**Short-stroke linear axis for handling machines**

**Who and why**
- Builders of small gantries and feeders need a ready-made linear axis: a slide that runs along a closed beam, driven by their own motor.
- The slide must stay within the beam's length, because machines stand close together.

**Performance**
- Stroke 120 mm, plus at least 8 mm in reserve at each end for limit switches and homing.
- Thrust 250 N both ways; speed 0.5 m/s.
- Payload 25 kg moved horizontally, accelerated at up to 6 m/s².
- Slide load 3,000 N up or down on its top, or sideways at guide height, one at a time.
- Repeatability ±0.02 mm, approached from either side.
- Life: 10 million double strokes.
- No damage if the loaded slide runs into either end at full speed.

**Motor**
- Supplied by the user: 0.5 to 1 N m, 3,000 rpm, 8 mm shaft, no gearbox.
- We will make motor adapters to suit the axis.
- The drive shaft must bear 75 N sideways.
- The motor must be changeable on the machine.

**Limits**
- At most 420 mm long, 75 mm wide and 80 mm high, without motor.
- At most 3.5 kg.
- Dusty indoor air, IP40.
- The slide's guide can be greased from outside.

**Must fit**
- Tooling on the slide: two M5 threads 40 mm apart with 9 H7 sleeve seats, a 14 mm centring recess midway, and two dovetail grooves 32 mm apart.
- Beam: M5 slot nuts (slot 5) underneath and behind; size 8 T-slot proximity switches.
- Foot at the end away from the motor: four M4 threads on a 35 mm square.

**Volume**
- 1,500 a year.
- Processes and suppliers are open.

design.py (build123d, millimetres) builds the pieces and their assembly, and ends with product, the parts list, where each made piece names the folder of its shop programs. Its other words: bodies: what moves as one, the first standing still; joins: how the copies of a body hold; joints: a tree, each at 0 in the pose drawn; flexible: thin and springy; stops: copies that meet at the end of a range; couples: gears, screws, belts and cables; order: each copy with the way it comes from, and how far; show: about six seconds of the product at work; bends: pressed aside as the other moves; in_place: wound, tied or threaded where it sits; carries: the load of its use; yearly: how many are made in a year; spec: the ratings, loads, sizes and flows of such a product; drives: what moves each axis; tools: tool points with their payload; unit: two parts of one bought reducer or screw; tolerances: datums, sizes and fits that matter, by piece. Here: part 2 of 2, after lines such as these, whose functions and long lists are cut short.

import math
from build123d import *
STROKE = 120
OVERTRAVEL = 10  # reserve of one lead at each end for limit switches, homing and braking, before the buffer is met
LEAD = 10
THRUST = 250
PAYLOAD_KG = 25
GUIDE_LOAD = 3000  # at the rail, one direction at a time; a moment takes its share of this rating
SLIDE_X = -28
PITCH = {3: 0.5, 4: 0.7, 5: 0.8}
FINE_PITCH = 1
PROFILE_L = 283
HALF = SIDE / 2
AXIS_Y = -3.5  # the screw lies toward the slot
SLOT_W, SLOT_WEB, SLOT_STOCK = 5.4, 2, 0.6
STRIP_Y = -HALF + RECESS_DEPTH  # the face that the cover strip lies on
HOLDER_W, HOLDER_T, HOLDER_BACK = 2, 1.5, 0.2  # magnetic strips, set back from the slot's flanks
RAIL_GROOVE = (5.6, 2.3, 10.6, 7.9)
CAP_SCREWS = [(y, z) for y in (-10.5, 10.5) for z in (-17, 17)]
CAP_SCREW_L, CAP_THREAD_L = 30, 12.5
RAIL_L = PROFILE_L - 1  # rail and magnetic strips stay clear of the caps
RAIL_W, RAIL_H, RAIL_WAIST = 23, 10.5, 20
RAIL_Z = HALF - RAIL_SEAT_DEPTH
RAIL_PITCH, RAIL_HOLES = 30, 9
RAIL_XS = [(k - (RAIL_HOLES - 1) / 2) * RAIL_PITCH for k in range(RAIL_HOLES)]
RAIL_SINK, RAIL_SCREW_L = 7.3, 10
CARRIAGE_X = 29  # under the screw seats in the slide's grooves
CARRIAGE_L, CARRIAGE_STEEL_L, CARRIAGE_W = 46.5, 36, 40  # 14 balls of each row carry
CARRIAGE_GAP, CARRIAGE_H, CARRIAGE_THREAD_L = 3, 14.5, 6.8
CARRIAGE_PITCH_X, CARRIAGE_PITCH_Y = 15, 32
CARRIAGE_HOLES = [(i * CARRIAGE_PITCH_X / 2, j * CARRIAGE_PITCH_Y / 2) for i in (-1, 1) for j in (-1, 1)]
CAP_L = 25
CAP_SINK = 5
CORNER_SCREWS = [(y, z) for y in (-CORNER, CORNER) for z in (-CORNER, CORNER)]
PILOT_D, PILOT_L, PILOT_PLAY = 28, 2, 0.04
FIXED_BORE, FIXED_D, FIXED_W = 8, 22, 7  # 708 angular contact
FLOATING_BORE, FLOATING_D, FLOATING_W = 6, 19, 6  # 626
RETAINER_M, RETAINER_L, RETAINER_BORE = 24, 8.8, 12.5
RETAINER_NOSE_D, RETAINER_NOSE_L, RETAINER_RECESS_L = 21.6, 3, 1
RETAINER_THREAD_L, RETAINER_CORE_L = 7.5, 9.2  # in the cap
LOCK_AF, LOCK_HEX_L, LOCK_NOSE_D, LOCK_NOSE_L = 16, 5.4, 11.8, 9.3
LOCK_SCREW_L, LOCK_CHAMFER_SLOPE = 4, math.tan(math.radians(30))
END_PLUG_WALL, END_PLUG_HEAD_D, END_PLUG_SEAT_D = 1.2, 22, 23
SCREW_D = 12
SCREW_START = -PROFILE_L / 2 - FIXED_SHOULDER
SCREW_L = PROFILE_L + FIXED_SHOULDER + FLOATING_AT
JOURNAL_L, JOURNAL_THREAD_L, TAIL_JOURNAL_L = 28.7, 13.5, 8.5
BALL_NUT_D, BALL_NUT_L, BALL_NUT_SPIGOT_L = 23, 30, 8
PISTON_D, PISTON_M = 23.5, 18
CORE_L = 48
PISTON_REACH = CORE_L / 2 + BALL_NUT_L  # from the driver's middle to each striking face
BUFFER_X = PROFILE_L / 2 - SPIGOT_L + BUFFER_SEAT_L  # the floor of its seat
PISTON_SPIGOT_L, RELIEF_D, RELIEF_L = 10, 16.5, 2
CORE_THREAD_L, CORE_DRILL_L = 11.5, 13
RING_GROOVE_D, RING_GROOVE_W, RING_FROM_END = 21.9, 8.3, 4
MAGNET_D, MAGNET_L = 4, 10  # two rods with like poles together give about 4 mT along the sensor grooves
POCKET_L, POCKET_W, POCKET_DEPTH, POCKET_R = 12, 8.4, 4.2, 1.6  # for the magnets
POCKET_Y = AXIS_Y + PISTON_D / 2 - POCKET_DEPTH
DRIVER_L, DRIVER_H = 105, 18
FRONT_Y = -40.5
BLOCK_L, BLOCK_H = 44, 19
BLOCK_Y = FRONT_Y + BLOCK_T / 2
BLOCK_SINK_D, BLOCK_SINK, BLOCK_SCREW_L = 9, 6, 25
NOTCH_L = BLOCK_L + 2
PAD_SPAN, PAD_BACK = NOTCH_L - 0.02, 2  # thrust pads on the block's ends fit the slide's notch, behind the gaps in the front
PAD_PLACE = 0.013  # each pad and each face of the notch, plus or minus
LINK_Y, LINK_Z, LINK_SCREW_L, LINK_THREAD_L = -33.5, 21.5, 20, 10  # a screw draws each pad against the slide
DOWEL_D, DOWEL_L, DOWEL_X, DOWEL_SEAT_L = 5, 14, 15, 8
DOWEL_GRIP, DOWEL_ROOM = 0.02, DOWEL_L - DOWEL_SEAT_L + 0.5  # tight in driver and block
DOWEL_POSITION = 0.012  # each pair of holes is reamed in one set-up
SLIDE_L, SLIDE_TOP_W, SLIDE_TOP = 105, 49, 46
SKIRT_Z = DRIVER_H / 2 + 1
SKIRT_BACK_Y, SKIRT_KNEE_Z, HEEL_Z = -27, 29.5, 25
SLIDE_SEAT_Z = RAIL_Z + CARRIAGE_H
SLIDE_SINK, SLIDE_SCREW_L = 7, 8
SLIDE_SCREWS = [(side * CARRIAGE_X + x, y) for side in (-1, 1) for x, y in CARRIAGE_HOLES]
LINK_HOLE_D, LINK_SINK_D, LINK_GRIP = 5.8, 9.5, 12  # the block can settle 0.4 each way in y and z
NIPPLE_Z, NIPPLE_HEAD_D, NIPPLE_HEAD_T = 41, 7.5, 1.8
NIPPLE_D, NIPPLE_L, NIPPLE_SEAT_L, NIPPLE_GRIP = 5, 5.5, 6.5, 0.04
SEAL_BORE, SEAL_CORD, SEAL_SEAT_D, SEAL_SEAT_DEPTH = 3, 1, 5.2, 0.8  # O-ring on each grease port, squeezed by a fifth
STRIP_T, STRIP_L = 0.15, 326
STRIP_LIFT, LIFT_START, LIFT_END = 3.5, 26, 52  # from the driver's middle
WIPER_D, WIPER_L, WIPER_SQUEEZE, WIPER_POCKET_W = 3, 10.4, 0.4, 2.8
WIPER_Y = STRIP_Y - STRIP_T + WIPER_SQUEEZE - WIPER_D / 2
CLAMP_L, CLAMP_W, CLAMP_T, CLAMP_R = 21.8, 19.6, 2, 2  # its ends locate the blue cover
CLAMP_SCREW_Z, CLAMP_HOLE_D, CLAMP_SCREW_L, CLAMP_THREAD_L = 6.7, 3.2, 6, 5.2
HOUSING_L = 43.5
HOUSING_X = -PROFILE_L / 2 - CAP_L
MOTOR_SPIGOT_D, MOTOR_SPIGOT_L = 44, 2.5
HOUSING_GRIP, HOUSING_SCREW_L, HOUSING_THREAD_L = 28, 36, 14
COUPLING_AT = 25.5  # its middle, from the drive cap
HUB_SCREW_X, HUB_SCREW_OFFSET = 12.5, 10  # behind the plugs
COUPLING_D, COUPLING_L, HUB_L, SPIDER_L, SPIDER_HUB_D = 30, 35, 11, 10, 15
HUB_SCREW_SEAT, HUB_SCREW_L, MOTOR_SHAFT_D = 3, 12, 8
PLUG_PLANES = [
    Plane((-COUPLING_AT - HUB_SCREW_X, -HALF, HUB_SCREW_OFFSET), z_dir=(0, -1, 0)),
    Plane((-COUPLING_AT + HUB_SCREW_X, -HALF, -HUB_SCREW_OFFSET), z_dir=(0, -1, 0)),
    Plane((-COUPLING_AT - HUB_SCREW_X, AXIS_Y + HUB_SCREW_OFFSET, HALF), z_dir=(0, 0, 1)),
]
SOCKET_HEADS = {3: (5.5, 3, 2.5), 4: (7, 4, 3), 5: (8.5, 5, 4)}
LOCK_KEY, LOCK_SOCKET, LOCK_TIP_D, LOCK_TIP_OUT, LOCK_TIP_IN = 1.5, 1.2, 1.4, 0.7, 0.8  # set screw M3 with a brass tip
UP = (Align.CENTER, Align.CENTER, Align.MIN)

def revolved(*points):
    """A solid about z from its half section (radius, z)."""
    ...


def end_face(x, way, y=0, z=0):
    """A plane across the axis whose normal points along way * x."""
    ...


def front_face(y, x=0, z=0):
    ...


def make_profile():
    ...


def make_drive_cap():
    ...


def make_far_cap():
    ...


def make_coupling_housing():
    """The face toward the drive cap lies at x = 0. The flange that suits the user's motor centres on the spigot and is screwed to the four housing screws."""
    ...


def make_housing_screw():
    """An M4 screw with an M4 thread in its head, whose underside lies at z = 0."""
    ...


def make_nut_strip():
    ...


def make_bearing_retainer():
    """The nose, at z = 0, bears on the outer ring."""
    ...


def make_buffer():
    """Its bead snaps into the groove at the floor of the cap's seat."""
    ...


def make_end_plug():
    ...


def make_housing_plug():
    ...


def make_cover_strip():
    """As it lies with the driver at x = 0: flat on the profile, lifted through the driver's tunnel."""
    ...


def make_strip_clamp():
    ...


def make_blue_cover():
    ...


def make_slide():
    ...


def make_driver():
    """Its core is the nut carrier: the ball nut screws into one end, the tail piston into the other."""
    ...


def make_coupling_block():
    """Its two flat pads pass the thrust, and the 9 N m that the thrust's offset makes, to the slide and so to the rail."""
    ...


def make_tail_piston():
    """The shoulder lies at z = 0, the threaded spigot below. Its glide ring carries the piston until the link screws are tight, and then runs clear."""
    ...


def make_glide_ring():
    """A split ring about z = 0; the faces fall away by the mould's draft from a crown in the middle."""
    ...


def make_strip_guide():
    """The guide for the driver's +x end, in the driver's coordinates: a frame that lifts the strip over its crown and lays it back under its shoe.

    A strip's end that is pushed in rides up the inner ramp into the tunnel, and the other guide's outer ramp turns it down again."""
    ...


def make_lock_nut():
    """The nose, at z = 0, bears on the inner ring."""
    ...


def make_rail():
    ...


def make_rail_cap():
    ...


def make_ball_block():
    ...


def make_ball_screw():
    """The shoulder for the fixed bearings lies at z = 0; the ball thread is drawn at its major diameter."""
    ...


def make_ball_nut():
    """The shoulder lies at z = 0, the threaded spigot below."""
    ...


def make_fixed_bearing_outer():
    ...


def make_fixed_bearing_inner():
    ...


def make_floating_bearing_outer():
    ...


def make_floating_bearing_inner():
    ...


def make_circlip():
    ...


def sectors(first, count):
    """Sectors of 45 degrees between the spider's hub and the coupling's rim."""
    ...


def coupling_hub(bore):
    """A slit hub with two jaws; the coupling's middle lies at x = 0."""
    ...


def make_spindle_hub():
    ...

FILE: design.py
def make_motor_hub():
    return coupling_hub(MOTOR_SHAFT_D)


def make_spider():
    with BuildPart() as spider:
        with BuildSketch(Plane.YZ):
            add(sectors(0, 4))
            Circle(SPIDER_HUB_D / 2)
            Circle(MOTOR_SHAFT_D / 2 + 0.25, mode=Mode.SUBTRACT)
        extrude(amount=SPIDER_L / 2, both=True)
        with BuildSketch(Plane.YZ):  # pips that space the hubs
            with PolarLocations((COUPLING_D + SPIDER_HUB_D) / 4, 4):
                Circle(1.5)
        extrude(amount=COUPLING_L / 2 - HUB_L, both=True)
    return spider.part


def make_grease_nipple():
    """Funnel type, driven in; the head's underside lies at z = 0."""
    r, head = (NIPPLE_D + NIPPLE_GRIP) / 2, NIPPLE_HEAD_D / 2
    with BuildPart() as nipple:
        add(revolved((1, -NIPPLE_L), (r - 0.4, -NIPPLE_L), (r, 0.8 - NIPPLE_L), (r, 0), (head, 0), (head, NIPPLE_HEAD_T - 0.6), (head - 0.6, NIPPLE_HEAD_T), (r, NIPPLE_HEAD_T), (1, 0.4)))
        Sphere(1.1)  # the valve ball
    return nipple.part


def make_magnetic_strip():
    with BuildPart() as strip:
        Box(RAIL_L, HOLDER_T, HOLDER_W)
    return strip.part


def make_wiper():
    """It wipes the cover strip and presses it onto the magnetic strips; being round, it lets a strip's end pass under it."""
    with BuildPart() as wiper:
        Cylinder(WIPER_D / 2, WIPER_L)
    return wiper.part


def make_magnet():
    with BuildPart() as magnet:
        Cylinder(MAGNET_D / 2, MAGNET_L, align=UP)
        chamfer(magnet.edges().filter_by(GeomType.CIRCLE), 0.2)
    return magnet.part


def make_port_seal():
    with BuildPart() as seal:
        Torus((SEAL_BORE + SEAL_CORD) / 2, SEAL_CORD / 2)
    return seal.part


def make_dowel():
    with BuildPart() as dowel:
        Cylinder(DOWEL_D / 2, DOWEL_L, align=UP)
        chamfer(dowel.edges().filter_by(GeomType.CIRCLE), 0.5)
    return dowel.part


def with_socket(body, top, key, depth):
    with BuildPart() as screw:
        add(body)
        with BuildSketch(Plane.XY.offset(top)):
            RegularPolygon(key / 2, 6, major_radius=False)
        extrude(amount=-depth, mode=Mode.SUBTRACT)
    return screw.part


def shank(m, length):
    return [(0, -length), (0.38 * m, -length), (m / 2, 0.12 * m - length), (m / 2, 0)]


def socket_screw(m, length):
    d, h, key = SOCKET_HEADS[m]
    return with_socket(revolved(*shank(m, length), (d / 2, 0), (d / 2, 0.9 * h), (d / 2 - 0.1 * h, h), (0, h)), h, key, 0.55 * h)


def make_slide_screw():
    with BuildPart() as screw:
        with BuildSketch(Plane.XZ):
            with BuildLine():
                Polyline((1.55, 2.2), (0, 2.2), *shank(4, SLIDE_SCREW_L), (3.8, 0), (3.8, 0.35))
                RadiusArc((3.8, 0.35), (1.55, 2.2), -4.5)
            make_face()
        revolve(axis=Axis.Z)
    return with_socket(screw.part, 2.2, 2.5, 1.3)


def make_cap_screw():
    return socket_screw(4, CAP_SCREW_L)


def make_rail_screw():
    return socket_screw(5, RAIL_SCREW_L)


def make_block_screw():
    return socket_screw(5, BLOCK_SCREW_L)


def make_clamp_screw():
    return socket_screw(3, CLAMP_SCREW_L)


def make_hub_screw():
    return socket_screw(4, HUB_SCREW_L)


def make_link_screw():
    return socket_screw(5, LINK_SCREW_L)


def make_lock_screw():
    """The end of its brass tip lies at z = 0."""
    with BuildPart() as screw:
        with Locations((0, 0, LOCK_TIP_OUT)):
            Cylinder(3 / 2, LOCK_SCREW_L - LOCK_TIP_OUT, align=UP)
            chamfer(screw.edges().filter_by(GeomType.CIRCLE), 0.3)
            Cylinder(LOCK_TIP_D / 2, LOCK_TIP_IN, align=UP, mode=Mode.SUBTRACT)
    return with_socket(screw.part, LOCK_SCREW_L, LOCK_KEY, LOCK_SOCKET)


def make_lock_tip():
    with BuildPart() as tip:
        Cylinder(LOCK_TIP_D / 2, LOCK_TIP_OUT + LOCK_TIP_IN, align=UP)
        chamfer(tip.edges().sort_by(Axis.Z)[0], 0.1)
    return tip.part


# ---------------------------------------------------------------- assembly

if __name__ == "__main__":
    centre = Location((0, 0, HALF))
    carriage = centre * Location((SLIDE_X, 0, 0))
    turned = Location((0, 0, 0), (0, 180, 0))
    caps = [centre * Location((-PROFILE_L / 2, 0, 0)), centre * Location((PROFILE_L / 2, 0, 0)) * turned]
    housing = centre * Location((HOUSING_X, 0, 0))
    hubs = [housing * Location((-COUPLING_AT, AXIS_Y, 0)), housing * Location((-COUPLING_AT, AXIS_Y, 0)) * turned]
    lock = centre * end_face(SCREW_START - 2 * FIXED_W, -1, AXIS_Y).location
    lock_screw = lock * Plane((0, FIXED_BORE / 2, LOCK_NOSE_L + LOCK_HEX_L / 2), z_dir=(0, 1, 0)).location

    def on_axis(x, way):
        return centre * end_face(x, way, AXIS_Y).location

    buffer, blue_cover, strip_clamp, housing_plug = make_buffer(), make_blue_cover(), make_strip_clamp(), make_housing_plug()
    strip_guide, wiper, magnetic_strip = make_strip_guide(), make_wiper(), make_magnetic_strip()
    rail_cap, ball_block, grease_nipple, dowel = make_rail_cap(), make_ball_block(), make_grease_nipple(), make_dowel()
    fixed_outer, fixed_inner = make_fixed_bearing_outer(), make_fixed_bearing_inner()
    cap_screw, housing_screw, rail_screw, slide_screw = make_cap_screw(), make_housing_screw(), make_rail_screw(), make_slide_screw()
    clamp_screw, hub_screw, link_screw = make_clamp_screw(), make_hub_screw(), make_link_screw()
    magnet, port_seal = make_magnet(), make_port_seal()

    assembly = Compound(children=[
        centre * make_profile(),  # Profile-1
        *[centre * Location((0, STRIP_Y + HOLDER_T / 2, way * ((SLOT_W + HOLDER_W) / 2 + HOLDER_BACK))) * magnetic_strip for way in (-1, 1)],  # Magnetic strip
        centre * Location((0, 0, HALF - RAIL_GROOVE[1])) * make_nut_strip(),  # Nut strip-1
        centre * Location((0, 0, RAIL_Z)) * make_rail(),  # Rail-1
        *[centre * Location((x, 0, RAIL_Z + RAIL_H - RAIL_SINK)) * rail_screw for x in RAIL_XS],  # Rail screw
        *[centre * Location((x, 0, RAIL_Z + RAIL_H)) * rail_cap for x in RAIL_XS],  # Rail cap
        caps[0] * make_drive_cap(),  # Drive cap-1
        centre * Location((PROFILE_L / 2, 0, 0)) * make_far_cap(),  # Far cap-1
        *[cap * end_face(CAP_SINK - CAP_L, -1, y, z).location * cap_screw for cap in caps for y, z in CAP_SCREWS],  # Cap screw
        *[on_axis(way * BUFFER_X, -way) * buffer for way in (-1, 1)],  # Buffer
        *[on_axis(SCREW_START - k * FIXED_W, -1) * fixed_outer for k in range(2)],  # Fixed bearing outer ring
        *[on_axis(SCREW_START - k * FIXED_W, -1) * fixed_inner for k in range(2)],  # Fixed bearing inner ring
        lock * make_bearing_retainer(),  # Bearing retainer-1
        lock * make_lock_nut(),  # Lock nut-1
        lock_screw * make_lock_screw(),  # Lock screw-1
        lock_screw * make_lock_tip(),  # Lock tip-1
        on_axis(SCREW_START, 1) * make_ball_screw(),  # Ball screw-1
        on_axis(SCREW_START + SCREW_L, 1) * make_floating_bearing_outer(),  # Floating bearing outer ring-1
        on_axis(SCREW_START + SCREW_L, 1) * make_floating_bearing_inner(),  # Floating bearing inner ring-1
        on_axis(SCREW_START + SCREW_L + FLOATING_W, 1) * make_circlip(),  # Circlip-1
        on_axis(PROFILE_L / 2 + CAP_L - END_PLUG_WALL, 1) * make_end_plug(),  # End plug-1
        carriage * make_cover_strip(),  # Cover strip-1
        *[cap * front_face(STRIP_Y - STRIP_T, -CAP_L / 2).location * strip_clamp for cap in caps],  # Strip clamp
        *[cap * front_face(STRIP_Y - STRIP_T - CLAMP_T, -CAP_L / 2, z).location * clamp_screw for cap in caps for z in (-CLAMP_SCREW_Z, CLAMP_SCREW_Z)],  # Clamp screw
        *[cap * front_face(STRIP_Y, -CAP_L / 2).location * blue_cover for cap in caps],  # Blue cover
        housing * make_coupling_housing(),  # Coupling housing-1
        *[housing * end_face(-HOUSING_GRIP, -1, y, z).location * housing_screw for y, z in CORNER_SCREWS],  # Housing screw
        *[housing * plane.location * housing_plug for plane in PLUG_PLANES],  # Housing plug
        hubs[0] * make_spindle_hub(),  # Spindle hub-1
        hubs[0] * make_spider(),  # Spider-1
        hubs[1] * make_motor_hub(),  # Motor hub-1
        *[hub * front_face(-HUB_SCREW_SEAT, HUB_SCREW_X, -HUB_SCREW_OFFSET).location * hub_screw for hub in hubs],  # Hub screw
        carriage * make_driver(),  # Driver-1
        *[carriage * end_face(-MAGNET_L / 2, 1, POCKET_Y + MAGNET_D / 2, way * (POCKET_W - MAGNET_D) / 2).location * magnet for way in (-1, 1)],  # Magnet
        on_axis(SLIDE_X + CORE_L / 2, 1) * make_tail_piston(),  # Tail piston-1
        on_axis(SLIDE_X - CORE_L / 2, -1) * make_ball_nut(),  # Ball nut-1
        on_axis(SLIDE_X + PISTON_REACH - RING_FROM_END - RING_GROOVE_W / 2, 1) * make_glide_ring(),  # Glide ring-1
        *[place * strip_guide for place in (carriage * turned, carriage)],  # Strip guide
        *[carriage * Location((x, WIPER_Y, 0)) * wiper for x in (-LIFT_END, LIFT_END)],  # Wiper
        *[carriage * Location((x, BLOCK_Y, DRIVER_H / 2 - DOWEL_SEAT_L)) * dowel for x in (-DOWEL_X, DOWEL_X)],  # Dowel
        carriage * Location((0, BLOCK_Y, DRIVER_H / 2)) * make_coupling_block(),  # Coupling block-1
        carriage * Location((0, BLOCK_Y, DRIVER_H / 2 + BLOCK_H - BLOCK_SINK)) * make_block_screw(),  # Block screw-1
        *[carriage * Location((x, 0, RAIL_Z)) * ball_block for x in (-CARRIAGE_X, CARRIAGE_X)],  # Ball block
        carriage * make_slide(),  # Slide-1
        *[carriage * Location((x, 0, SLIDE_SEAT_Z + SEAL_SEAT_DEPTH / 2)) * port_seal for x in (-CARRIAGE_X, CARRIAGE_X)],  # Port seal
        *[carriage * Location((x, y, SLIDE_TOP - SLIDE_SINK)) * slide_screw for x, y in SLIDE_SCREWS],  # Slide screw
        *[carriage * end_face(way * (NOTCH_L / 2 + LINK_GRIP), way, LINK_Y, LINK_Z).location * link_screw for way in (-1, 1)],  # Link screw
        *[carriage * end_face(way * SLIDE_L / 2, way, 0, NIPPLE_Z).location * grease_nipple for way in (-1, 1)],  # Grease nipple
    ])


def copies(name, last, first=1):
    return [f"{name}-{k}" for k in range(first, last + 1)]


def thread(male, d, pitch, start, end):
    return {"male": male, "d": d, "pitch": pitch, "from": list(start), "to": list(end)}


def made(folder, material, finish, **more):
    return {"folder": folder, "material": material, "finish": finish, **more}


def put(names, way, travel):
    return {"put": [names] if isinstance(names, str) else names, "from": way, "travel": travel}


LEFT, RIGHT, FRONT, REAR, ABOVE, BELOW = [-1, 0, 0], [1, 0, 0], [0, -1, 0], [0, 1, 0], [0, 0, 1], [0, 0, -1]
EXTRUDED, ANODISED = "aluminium 6063-T6", "anodised aluminium"
GUIDE_UNIT = "wide profile rail 23 x 10.5, 282 long, with two four-row ball carriages, 7 kN each"
SCREW_UNIT = "ball screw and screw-in nut 12 x 10, thread 297 long, ends machined, 3.8 kN, axial play 0.03 at most"  # made to order and greased for life; its rating is an estimate
COUPLING_UNIT = "backlash-free jaw coupling 30 x 35 with clamp hubs, bores 6 and 8, 7.5 N m"
FIXED_UNIT = "angular contact ball bearing 708, 8 x 22 x 7"  # a matched pair, back to back
FLOATING_UNIT = "deep groove ball bearing 626 C3, 6 x 19 x 6"
LOCK_UNIT = "set screw with brass tip M3 x 4, socket 1.5"
HUB_THREAD = thread(False, 4, PITCH[4], (HUB_SCREW_X, 0.5, -HUB_SCREW_OFFSET), (HUB_SCREW_X, 11, -HUB_SCREW_OFFSET))
WORKING_ENDS = [-STROKE / 2 - SLIDE_X, STROKE / 2 - SLIDE_X]
STROKE_RANGE = [WORKING_ENDS[0] - OVERTRAVEL, WORKING_ENDS[1] + OVERTRAVEL]
TOOL_POINT = [SLIDE_X, 0, HALF + SLIDE_TOP]

product = {
    "name": "Ball screw linear axis, size 25, 120 mm stroke",
    "yearly": 1500,
    "pieces": {
        "Profile": made("profile", EXTRUDED, ANODISED),
        "Drive cap": made("drive_cap", EXTRUDED, ANODISED, threads=[
            thread(False, RETAINER_M, FINE_PITCH, (-CAP_L - PILOT_L, AXIS_Y, 0), (RETAINER_THREAD_L - CAP_L - PILOT_L, AXIS_Y, 0))]),
        "Far cap": made("far_cap", EXTRUDED, ANODISED),
        "Coupling housing": made("coupling_housing", EXTRUDED, ANODISED),
        "Slide": made("slide", EXTRUDED, ANODISED),
        "Driver": made("driver", EXTRUDED, ANODISED, threads=[
            thread(False, PISTON_M, FINE_PITCH, (way * CORE_L / 2, AXIS_Y, 0), (way * (CORE_L / 2 - CORE_THREAD_L), AXIS_Y, 0)) for way in (-1, 1)]),
        "Coupling block": made("coupling_block", "aluminium 6061-T6", ANODISED),
        "Tail piston": made("tail_piston", "aluminium 6061-T6", "aluminium", threads=[
            thread(True, PISTON_M, FINE_PITCH, (0, 0, -PISTON_SPIGOT_L), (0, 0, -RELIEF_L))]),
        "Housing screw": made("housing_screw", "cold-heading steel C10C", "zinc steel", threads=[
            thread(True, 4, PITCH[4], (0, 0, -HOUSING_SCREW_L), (0, 0, HOUSING_THREAD_L - HOUSING_SCREW_L))]),
        "Bearing retainer": made("bearing_retainer", "free-cutting steel 11SMnPb30", "blackened steel", threads=[
            thread(True, RETAINER_M, FINE_PITCH, (0, 0, RETAINER_NOSE_L), (0, 0, RETAINER_L))]),
        "Lock nut": made("lock_nut", "free-cutting steel 11SMnPb30", "blackened steel", threads=[
            thread(False, FIXED_BORE, FINE_PITCH, (0, 0, 0), (0, 0, LOCK_NOSE_L + LOCK_HEX_L))]),
        "Nut strip": made("nut_strip", "steel C45", "zinc steel"),
        "Strip clamp": made("strip_clamp", "mild steel S235", "zinc steel"),
        "Blue cover": made("blue_cover", "acetal (POM)", "#0a68b4 plastic"),
        "Strip guide": made("strip_guide", "acetal (POM)", "black plastic"),
        "Glide ring": made("glide_ring", "acetal (POM)", "white plastic", flexible=True),
        "Buffer": made("buffer", "TPU", "#d8c070 plastic"),
        "Housing plug": made("housing_plug", "TPE", "black rubber"),
        "End plug": made("end_plug", "TPE", "black rubber"),
        "Cover strip": {"bought": "precision spring strip 10 x 0.15, slit, 326 long", "material": "stainless spring steel 301", "finish": "dark steel", "grams": 3.9, "flexible": True},
        "Magnetic strip": {"bought": "flexible magnetic strip 2 x 1.5, 282 long", "material": "bonded ferrite", "finish": "black rubber", "grams": 3},
        "Wiper": {"bought": "oiled wool felt cord 3, cut 10.4 long", "material": "felt", "finish": "grey felt", "grams": 0.03},
        "Rail": {"bought": GUIDE_UNIT, "material": "bearing steel", "finish": "blackened steel", "grams": 450},
        "Ball block": {"bought": GUIDE_UNIT, "material": "bearing steel", "finish": "ground steel", "grams": 95, "threads": [
            thread(False, 4, PITCH[4], (x, y, CARRIAGE_H), (x, y, CARRIAGE_H - CARRIAGE_THREAD_L)) for x, y in CARRIAGE_HOLES]},
        "Rail cap": {"bought": "rail hole cap 10 mm, for M5", "material": "acetal", "finish": "#2c2d2e plastic", "grams": 0.2},
        "Ball screw": {"bought": SCREW_UNIT, "material": "bearing steel", "finish": "bright steel", "grams": 225, "threads": [
            thread(True, SCREW_D, LEAD, (0, 0, 0), (0, 0, SCREW_L)),  # a ball track, on which the nut rolls
            thread(True, FIXED_BORE, FINE_PITCH, (0, 0, -JOURNAL_L), (0, 0, JOURNAL_THREAD_L - JOURNAL_L))]},
        "Ball nut": {"bought": SCREW_UNIT, "material": "bearing steel", "finish": "grey steel", "grams": 68, "threads": [
            thread(False, SCREW_D, LEAD, (0, 0, -BALL_NUT_SPIGOT_L), (0, 0, BALL_NUT_L)),  # its ball circuits
            thread(True, PISTON_M, FINE_PITCH, (0, 0, -BALL_NUT_SPIGOT_L), (0, 0, -1.5))]},
        "Fixed bearing outer ring": {"bought": FIXED_UNIT, "material": "bearing steel", "finish": "ground steel", "grams": 6},
        "Fixed bearing inner ring": {"bought": FIXED_UNIT, "material": "bearing steel", "finish": "ground steel", "grams": 6},
        "Floating bearing outer ring": {"bought": FLOATING_UNIT, "material": "bearing steel", "finish": "ground steel", "grams": 4},
        "Floating bearing inner ring": {"bought": FLOATING_UNIT, "material": "bearing steel", "finish": "ground steel", "grams": 4},
        "Circlip": {"bought": "shaft circlip DIN 471 6 x 0.7, groove 5.7 x 0.8", "material": "spring steel", "finish": "blackened spring steel", "grams": 0.14, "flexible": True},
        "Spindle hub": {"bought": COUPLING_UNIT, "material": "aluminium", "finish": "aluminium", "grams": 22, "threads": [HUB_THREAD]},
        "Motor hub": {"bought": COUPLING_UNIT, "material": "aluminium", "finish": "aluminium", "grams": 21, "threads": [HUB_THREAD]},
        "Spider": {"bought": COUPLING_UNIT, "material": "TPU", "finish": "red plastic", "grams": 4.5},
        "Grease nipple": {"bought": "funnel grease nipple DIN 3405 D, drive-in shank 5", "material": "steel", "finish": "zinc steel", "grams": 1.2},
        "Magnet": {"bought": f"MAGNET {MAGNET_D}x{MAGNET_L}"},
        "Port seal": {"bought": f"ORING {SEAL_BORE}x{SEAL_CORD}", "material": "rubber NBR"},
        "Dowel": {"bought": f"ISO2338 {DOWEL_D}x{DOWEL_L}"},
        "Cap screw": {"bought": f"ISO4762 M4x{CAP_SCREW_L}"},
        "Rail screw": {"bought": f"ISO4762 M5x{RAIL_SCREW_L}"},
        "Block screw": {"bought": f"ISO4762 M5x{BLOCK_SCREW_L}"},
        "Clamp screw": {"bought": f"ISO4762 M3x{CLAMP_SCREW_L}"},
        "Hub screw": {"bought": f"ISO4762 M4x{HUB_SCREW_L}"},
        "Slide screw": {"bought": f"ISO7380 M4x{SLIDE_SCREW_L}"},
        "Link screw": {"bought": f"ISO4762 M5x{LINK_SCREW_L}"},
        "Lock screw": {"bought": LOCK_UNIT, "material": "steel, 45H", "finish": "black steel", "grams": 0.12, "threads": [
            thread(True, 3, PITCH[3], (0, 0, LOCK_TIP_OUT), (0, 0, LOCK_SCREW_L))]},
        "Lock tip": {"bought": LOCK_UNIT, "material": "brass", "finish": "brass", "grams": 0.02},
    },
    "bodies": {
        "frame": ["Profile-1"],
        "spindle": ["Ball screw-1", *copies("Fixed bearing inner ring", 2), "Floating bearing inner ring-1", "Circlip-1", "Lock nut-1", "Lock screw-1", "Lock tip-1",
                    "Spindle hub-1", "Spider-1", "Motor hub-1", *copies("Hub screw", 2)],
        "slide": ["Slide-1", *copies("Ball block", 2), *copies("Slide screw", 8), *copies("Grease nipple", 2), *copies("Port seal", 2), *copies("Link screw", 2),
                  "Coupling block-1", "Block screw-1", *copies("Dowel", 2), "Driver-1", *copies("Magnet", 2), *copies("Strip guide", 2),
                  *copies("Wiper", 2), "Tail piston-1", "Glide ring-1", "Ball nut-1"],
    },
    "joins": [
        *[[strip, "Profile-1", "glue"] for strip in copies("Magnetic strip", 2)],
        *[[cap, "Rail-1", "press"] for cap in copies("Rail cap", RAIL_HOLES)],
        ["Buffer-1", "Drive cap-1", "snap"], ["Buffer-2", "Far cap-1", "snap"], ["End plug-1", "Far cap-1", "press"],
        ["Blue cover-1", "Drive cap-1", "snap"], ["Blue cover-2", "Far cap-1", "snap"],
        *[[plug, "Coupling housing-1", "press"] for plug in copies("Housing plug", 3)],
        ["Spindle hub-1", "Ball screw-1", "clamp"],
        ["Circlip-1", "Ball screw-1", "snap"],
        ["Floating bearing inner ring-1", "Ball screw-1", "press"],
        *[["Cover strip-1", clamp, "clamp"] for clamp in copies("Strip clamp", 2)],  # two screws press a flat plate onto the strip
        *[[magnet, "Driver-1", "glue"] for magnet in copies("Magnet", 2)],
        *[[dowel, part, "press"] for dowel in copies("Dowel", 2) for part in ("Driver-1", "Coupling block-1")],
        *[[guide, "Driver-1", "press"] for guide in copies("Strip guide", 2)],
        *[[wiper, guide, "press"] for wiper, guide in zip(copies("Wiper", 2), copies("Strip guide", 2))],
        ["Glide ring-1", "Tail piston-1", "snap"],
        *[[nipple, "Slide-1", "press"] for nipple in copies("Grease nipple", 2)],
        ["Ball nut-1", "Driver-1", "glue"], ["Tail piston-1", "Driver-1", "glue"],
        ["Bearing retainer-1", "Drive cap-1", "glue"], ["Block screw-1", "Driver-1", "glue"],
        *[[screw, "Coupling block-1", "glue"] for screw in copies("Link screw", 2)],
        *[[screw, f"Ball block-{1 + k // len(CARRIAGE_HOLES)}", "glue"] for k, screw in enumerate(copies("Slide screw", 8))],
    ],
    "joints": [
        {"name": "stroke", "type": "slide", "on": "frame", "moves": "slide", "at": [SLIDE_X, 0, HALF + RAIL_Z + RAIL_H / 2], "axis": RIGHT, "range": STROKE_RANGE},
        {"name": "spindle", "type": "hinge", "on": "frame", "moves": "spindle", "at": [SCREW_START - FIXED_W, AXIS_Y, HALF], "axis": RIGHT},
    ],
    "couples": [{"follows": "spindle", "drive": "stroke", "ratio": -360 / LEAD, "between": ["Ball screw-1", "Ball nut-1"], "unit": True}],
    "stops": [
        {"joint": "stroke", "at": STROKE_RANGE[0], "between": ["Ball nut-1", "Buffer-1"]},
        {"joint": "stroke", "at": STROKE_RANGE[1], "between": ["Tail piston-1", "Buffer-2"]},
    ],
    # The raised length of the strip travels with the driver. Only guides and wipers touch it; it passes free through the driver's tunnel
    "bends": [["Cover strip-1", part] for part in (*copies("Strip guide", 2), *copies("Wiper", 2), "Driver-1")],
    # The axis is sold without motor, switches or controller, so it has no drive, supply or cable of its own.
    "drives": [],
    "tools": [{"on": "Slide-1", "at": TOOL_POINT, "payload_kg": PAYLOAD_KG}],
    "carries": [{"on": ["Slide-1"], "newtons": 10 * PAYLOAD_KG}],

    "tolerances": {
        "Slide": {"datums": [[CARRIAGE_X, CARRIAGE_PITCH_Y / 4, SLIDE_SEAT_Z], [CARRIAGE_X, CARRIAGE_W / 2, HEEL_Z + 5], [-NOTCH_L / 2, LINK_Y, SKIRT_Z + 5]],
                  "features": [{"at": [way * NOTCH_L / 2, LINK_Y, SKIRT_Z + 5], "place": PAD_PLACE} for way in (-1, 1)]},
        "Coupling block": {"features": [*[{"at": [way * PAD_SPAN / 2, 0, BLOCK_H / 4], "place": PAD_PLACE} for way in (-1, 1)],
                                        *[{"at": [x, 0, DOWEL_ROOM / 2], "size": "H7", "position": DOWEL_POSITION} for x in (-DOWEL_X, DOWEL_X)]]},
        "Driver": {"features": [{"at": [x, BLOCK_Y, (DRIVER_H - DOWEL_SEAT_L) / 2], "size": "H7", "position": DOWEL_POSITION} for x in (-DOWEL_X, DOWEL_X)]},
    },
    "order": [
        {"put": ["Profile-1"]},
        put(copies("Magnetic strip", 2), FRONT, 10),
        put("Nut strip-1", RIGHT, PROFILE_L),
        put("Rail-1", ABOVE, 15),
        put(copies("Rail screw", RAIL_HOLES), ABOVE, 25),  # 5 N m, with the rail pushed against the rear flank of its seat
        put(copies("Rail cap", RAIL_HOLES), ABOVE, 15),
        put("Ball block-1", LEFT, 120),
        put("Ball block-2", RIGHT, 175),
        {"group": "piston", "steps": [
            {"put": ["Driver-1"]},
            put(copies("Magnet", 2), REAR, 10),
            put(copies("Dowel", 2), ABOVE, 15),
            put("Coupling block-1", ABOVE, 15),
            put("Block screw-1", ABOVE, 35),
            put(copies("Strip guide", 2), REAR, 25),
            put(copies("Wiper", 2), REAR, 10),
            {"put": ["Cover strip-1"], "in_place": "threaded"},  # pushed through over the guides' ramps, while their backs lie open
            put("Tail piston-1", RIGHT, 45),
            put("Glide ring-1", RIGHT, 20),
            put(["Ball nut-1", "Ball screw-1"], LEFT, 260),
        ]},
        put("@piston", LEFT, 310),
        {"group": "drive end", "steps": [{"put": ["Drive cap-1"]}, put("Buffer-1", RIGHT, 10)]},
        put("@drive end", LEFT, 70),
        put(copies("Cap screw", 4), LEFT, 40),
        # With its cap in place, each bearing is pushed home by a sleeve on its inner ring; the outer ring slides in its seat.
        put(["Fixed bearing outer ring-1", "Fixed bearing inner ring-1"], LEFT, 50),
        put(["Fixed bearing outer ring-2", "Fixed bearing inner ring-2"], LEFT, 45),
        put("Bearing retainer-1", LEFT, 35),
        put("Lock nut-1", LEFT, 35),
        put(["Lock screw-1", "Lock tip-1"], BELOW, 10),
        {"group": "far end", "steps": [{"put": ["Far cap-1"]}, put("Buffer-2", LEFT, 10)]},
        put("@far end", RIGHT, 45),
        put(copies("Cap screw", 8, 5), RIGHT, 40),
        put(["Floating bearing outer ring-1", "Floating bearing inner ring-1"], RIGHT, 20),
        put("Circlip-1", RIGHT, 15),
        put("End plug-1", RIGHT, 10),
        put(copies("Strip clamp", 2), FRONT, 15),
        put(copies("Clamp screw", 4), FRONT, 20),
        put(copies("Blue cover", 2), FRONT, 15),
        {"group": "slide", "steps": [{"put": ["Slide-1"]}, put("Grease nipple-1", LEFT, 10), put("Grease nipple-2", RIGHT, 10), put(copies("Port seal", 2), BELOW, 30)]},
        # Slide and coupling block are gauged and paired to a play of 0.04 at most: the link screws draw it shut, and more would bend the slide.
        put("@slide", ABOVE, 35),
        put(copies("Slide screw", 8), ABOVE, 20),  # 3 N m, with the slide's heel pushed against both ball blocks
        # The driver settles on the screw at the drive end of the stroke, where the screw is stiffest; along the rest the screw gives, with under 20 N on the nut.
        # Then 5 N m on each of these presses a pad against the slide with 5 kN.
        put("Link screw-1", LEFT, 45),
        put("Link screw-2", RIGHT, 45),
        put("Coupling housing-1", LEFT, 30),
        put(copies("Housing screw", 4), LEFT, 60),
        {"group": "coupling", "steps": [{"put": ["Spindle hub-1", "Spider-1", "Motor hub-1"]}, put(copies("Hub screw", 2), FRONT, 25)]},
        put("@coupling", LEFT, 45),
        put(copies("Housing plug", 2), FRONT, 10),
        put("Housing plug-3", ABOVE, 10),
    ],
    "show": [
        {"move": {"stroke": WORKING_ENDS[1]}, "seconds": 1.5},
        {"move": {"stroke": WORKING_ENDS[0]}, "seconds": 1.8},
        {"move": {"stroke": -SLIDE_X}, "seconds": 0.9},
        {"move": {"stroke": WORKING_ENDS[1]}, "seconds": 0.9},
        {"move": {"stroke": 0}, "seconds": 1.2},
    ],
    "spec": {
        "size": [PROFILE_L + 2 * CAP_L + HOUSING_L + MOTOR_SPIGOT_L, SLIDE_TOP_W / 2 - FRONT_Y, HALF + SLIDE_TOP],
        "grams": 2800,
        "work": [{"drive": "spindle", "by": "motor", "out": "stroke", "travel": STROKE, "newtons": THRUST, "rated": 450}],
        "loads": [
            *[{"on": "Slide-1", "newtons": THRUST, "way": way, "at": TOOL_POINT} for way in (LEFT, RIGHT)],
            *[{"on": "Slide-1", "newtons": GUIDE_LOAD, "way": way, "at": TOOL_POINT} for way in (BELOW, ABOVE)],
            {"on": "Slide-1", "newtons": GUIDE_LOAD, "way": FRONT, "at": [SLIDE_X, SLIDE_TOP_W / 2, HALF + RAIL_Z + RAIL_H]},
            {"on": "Spindle hub-1", "newtons": 75, "way": BELOW, "at": [HOUSING_X - COUPLING_AT + HUB_SCREW_X, AXIS_Y, HALF]},
        ],
    },
}
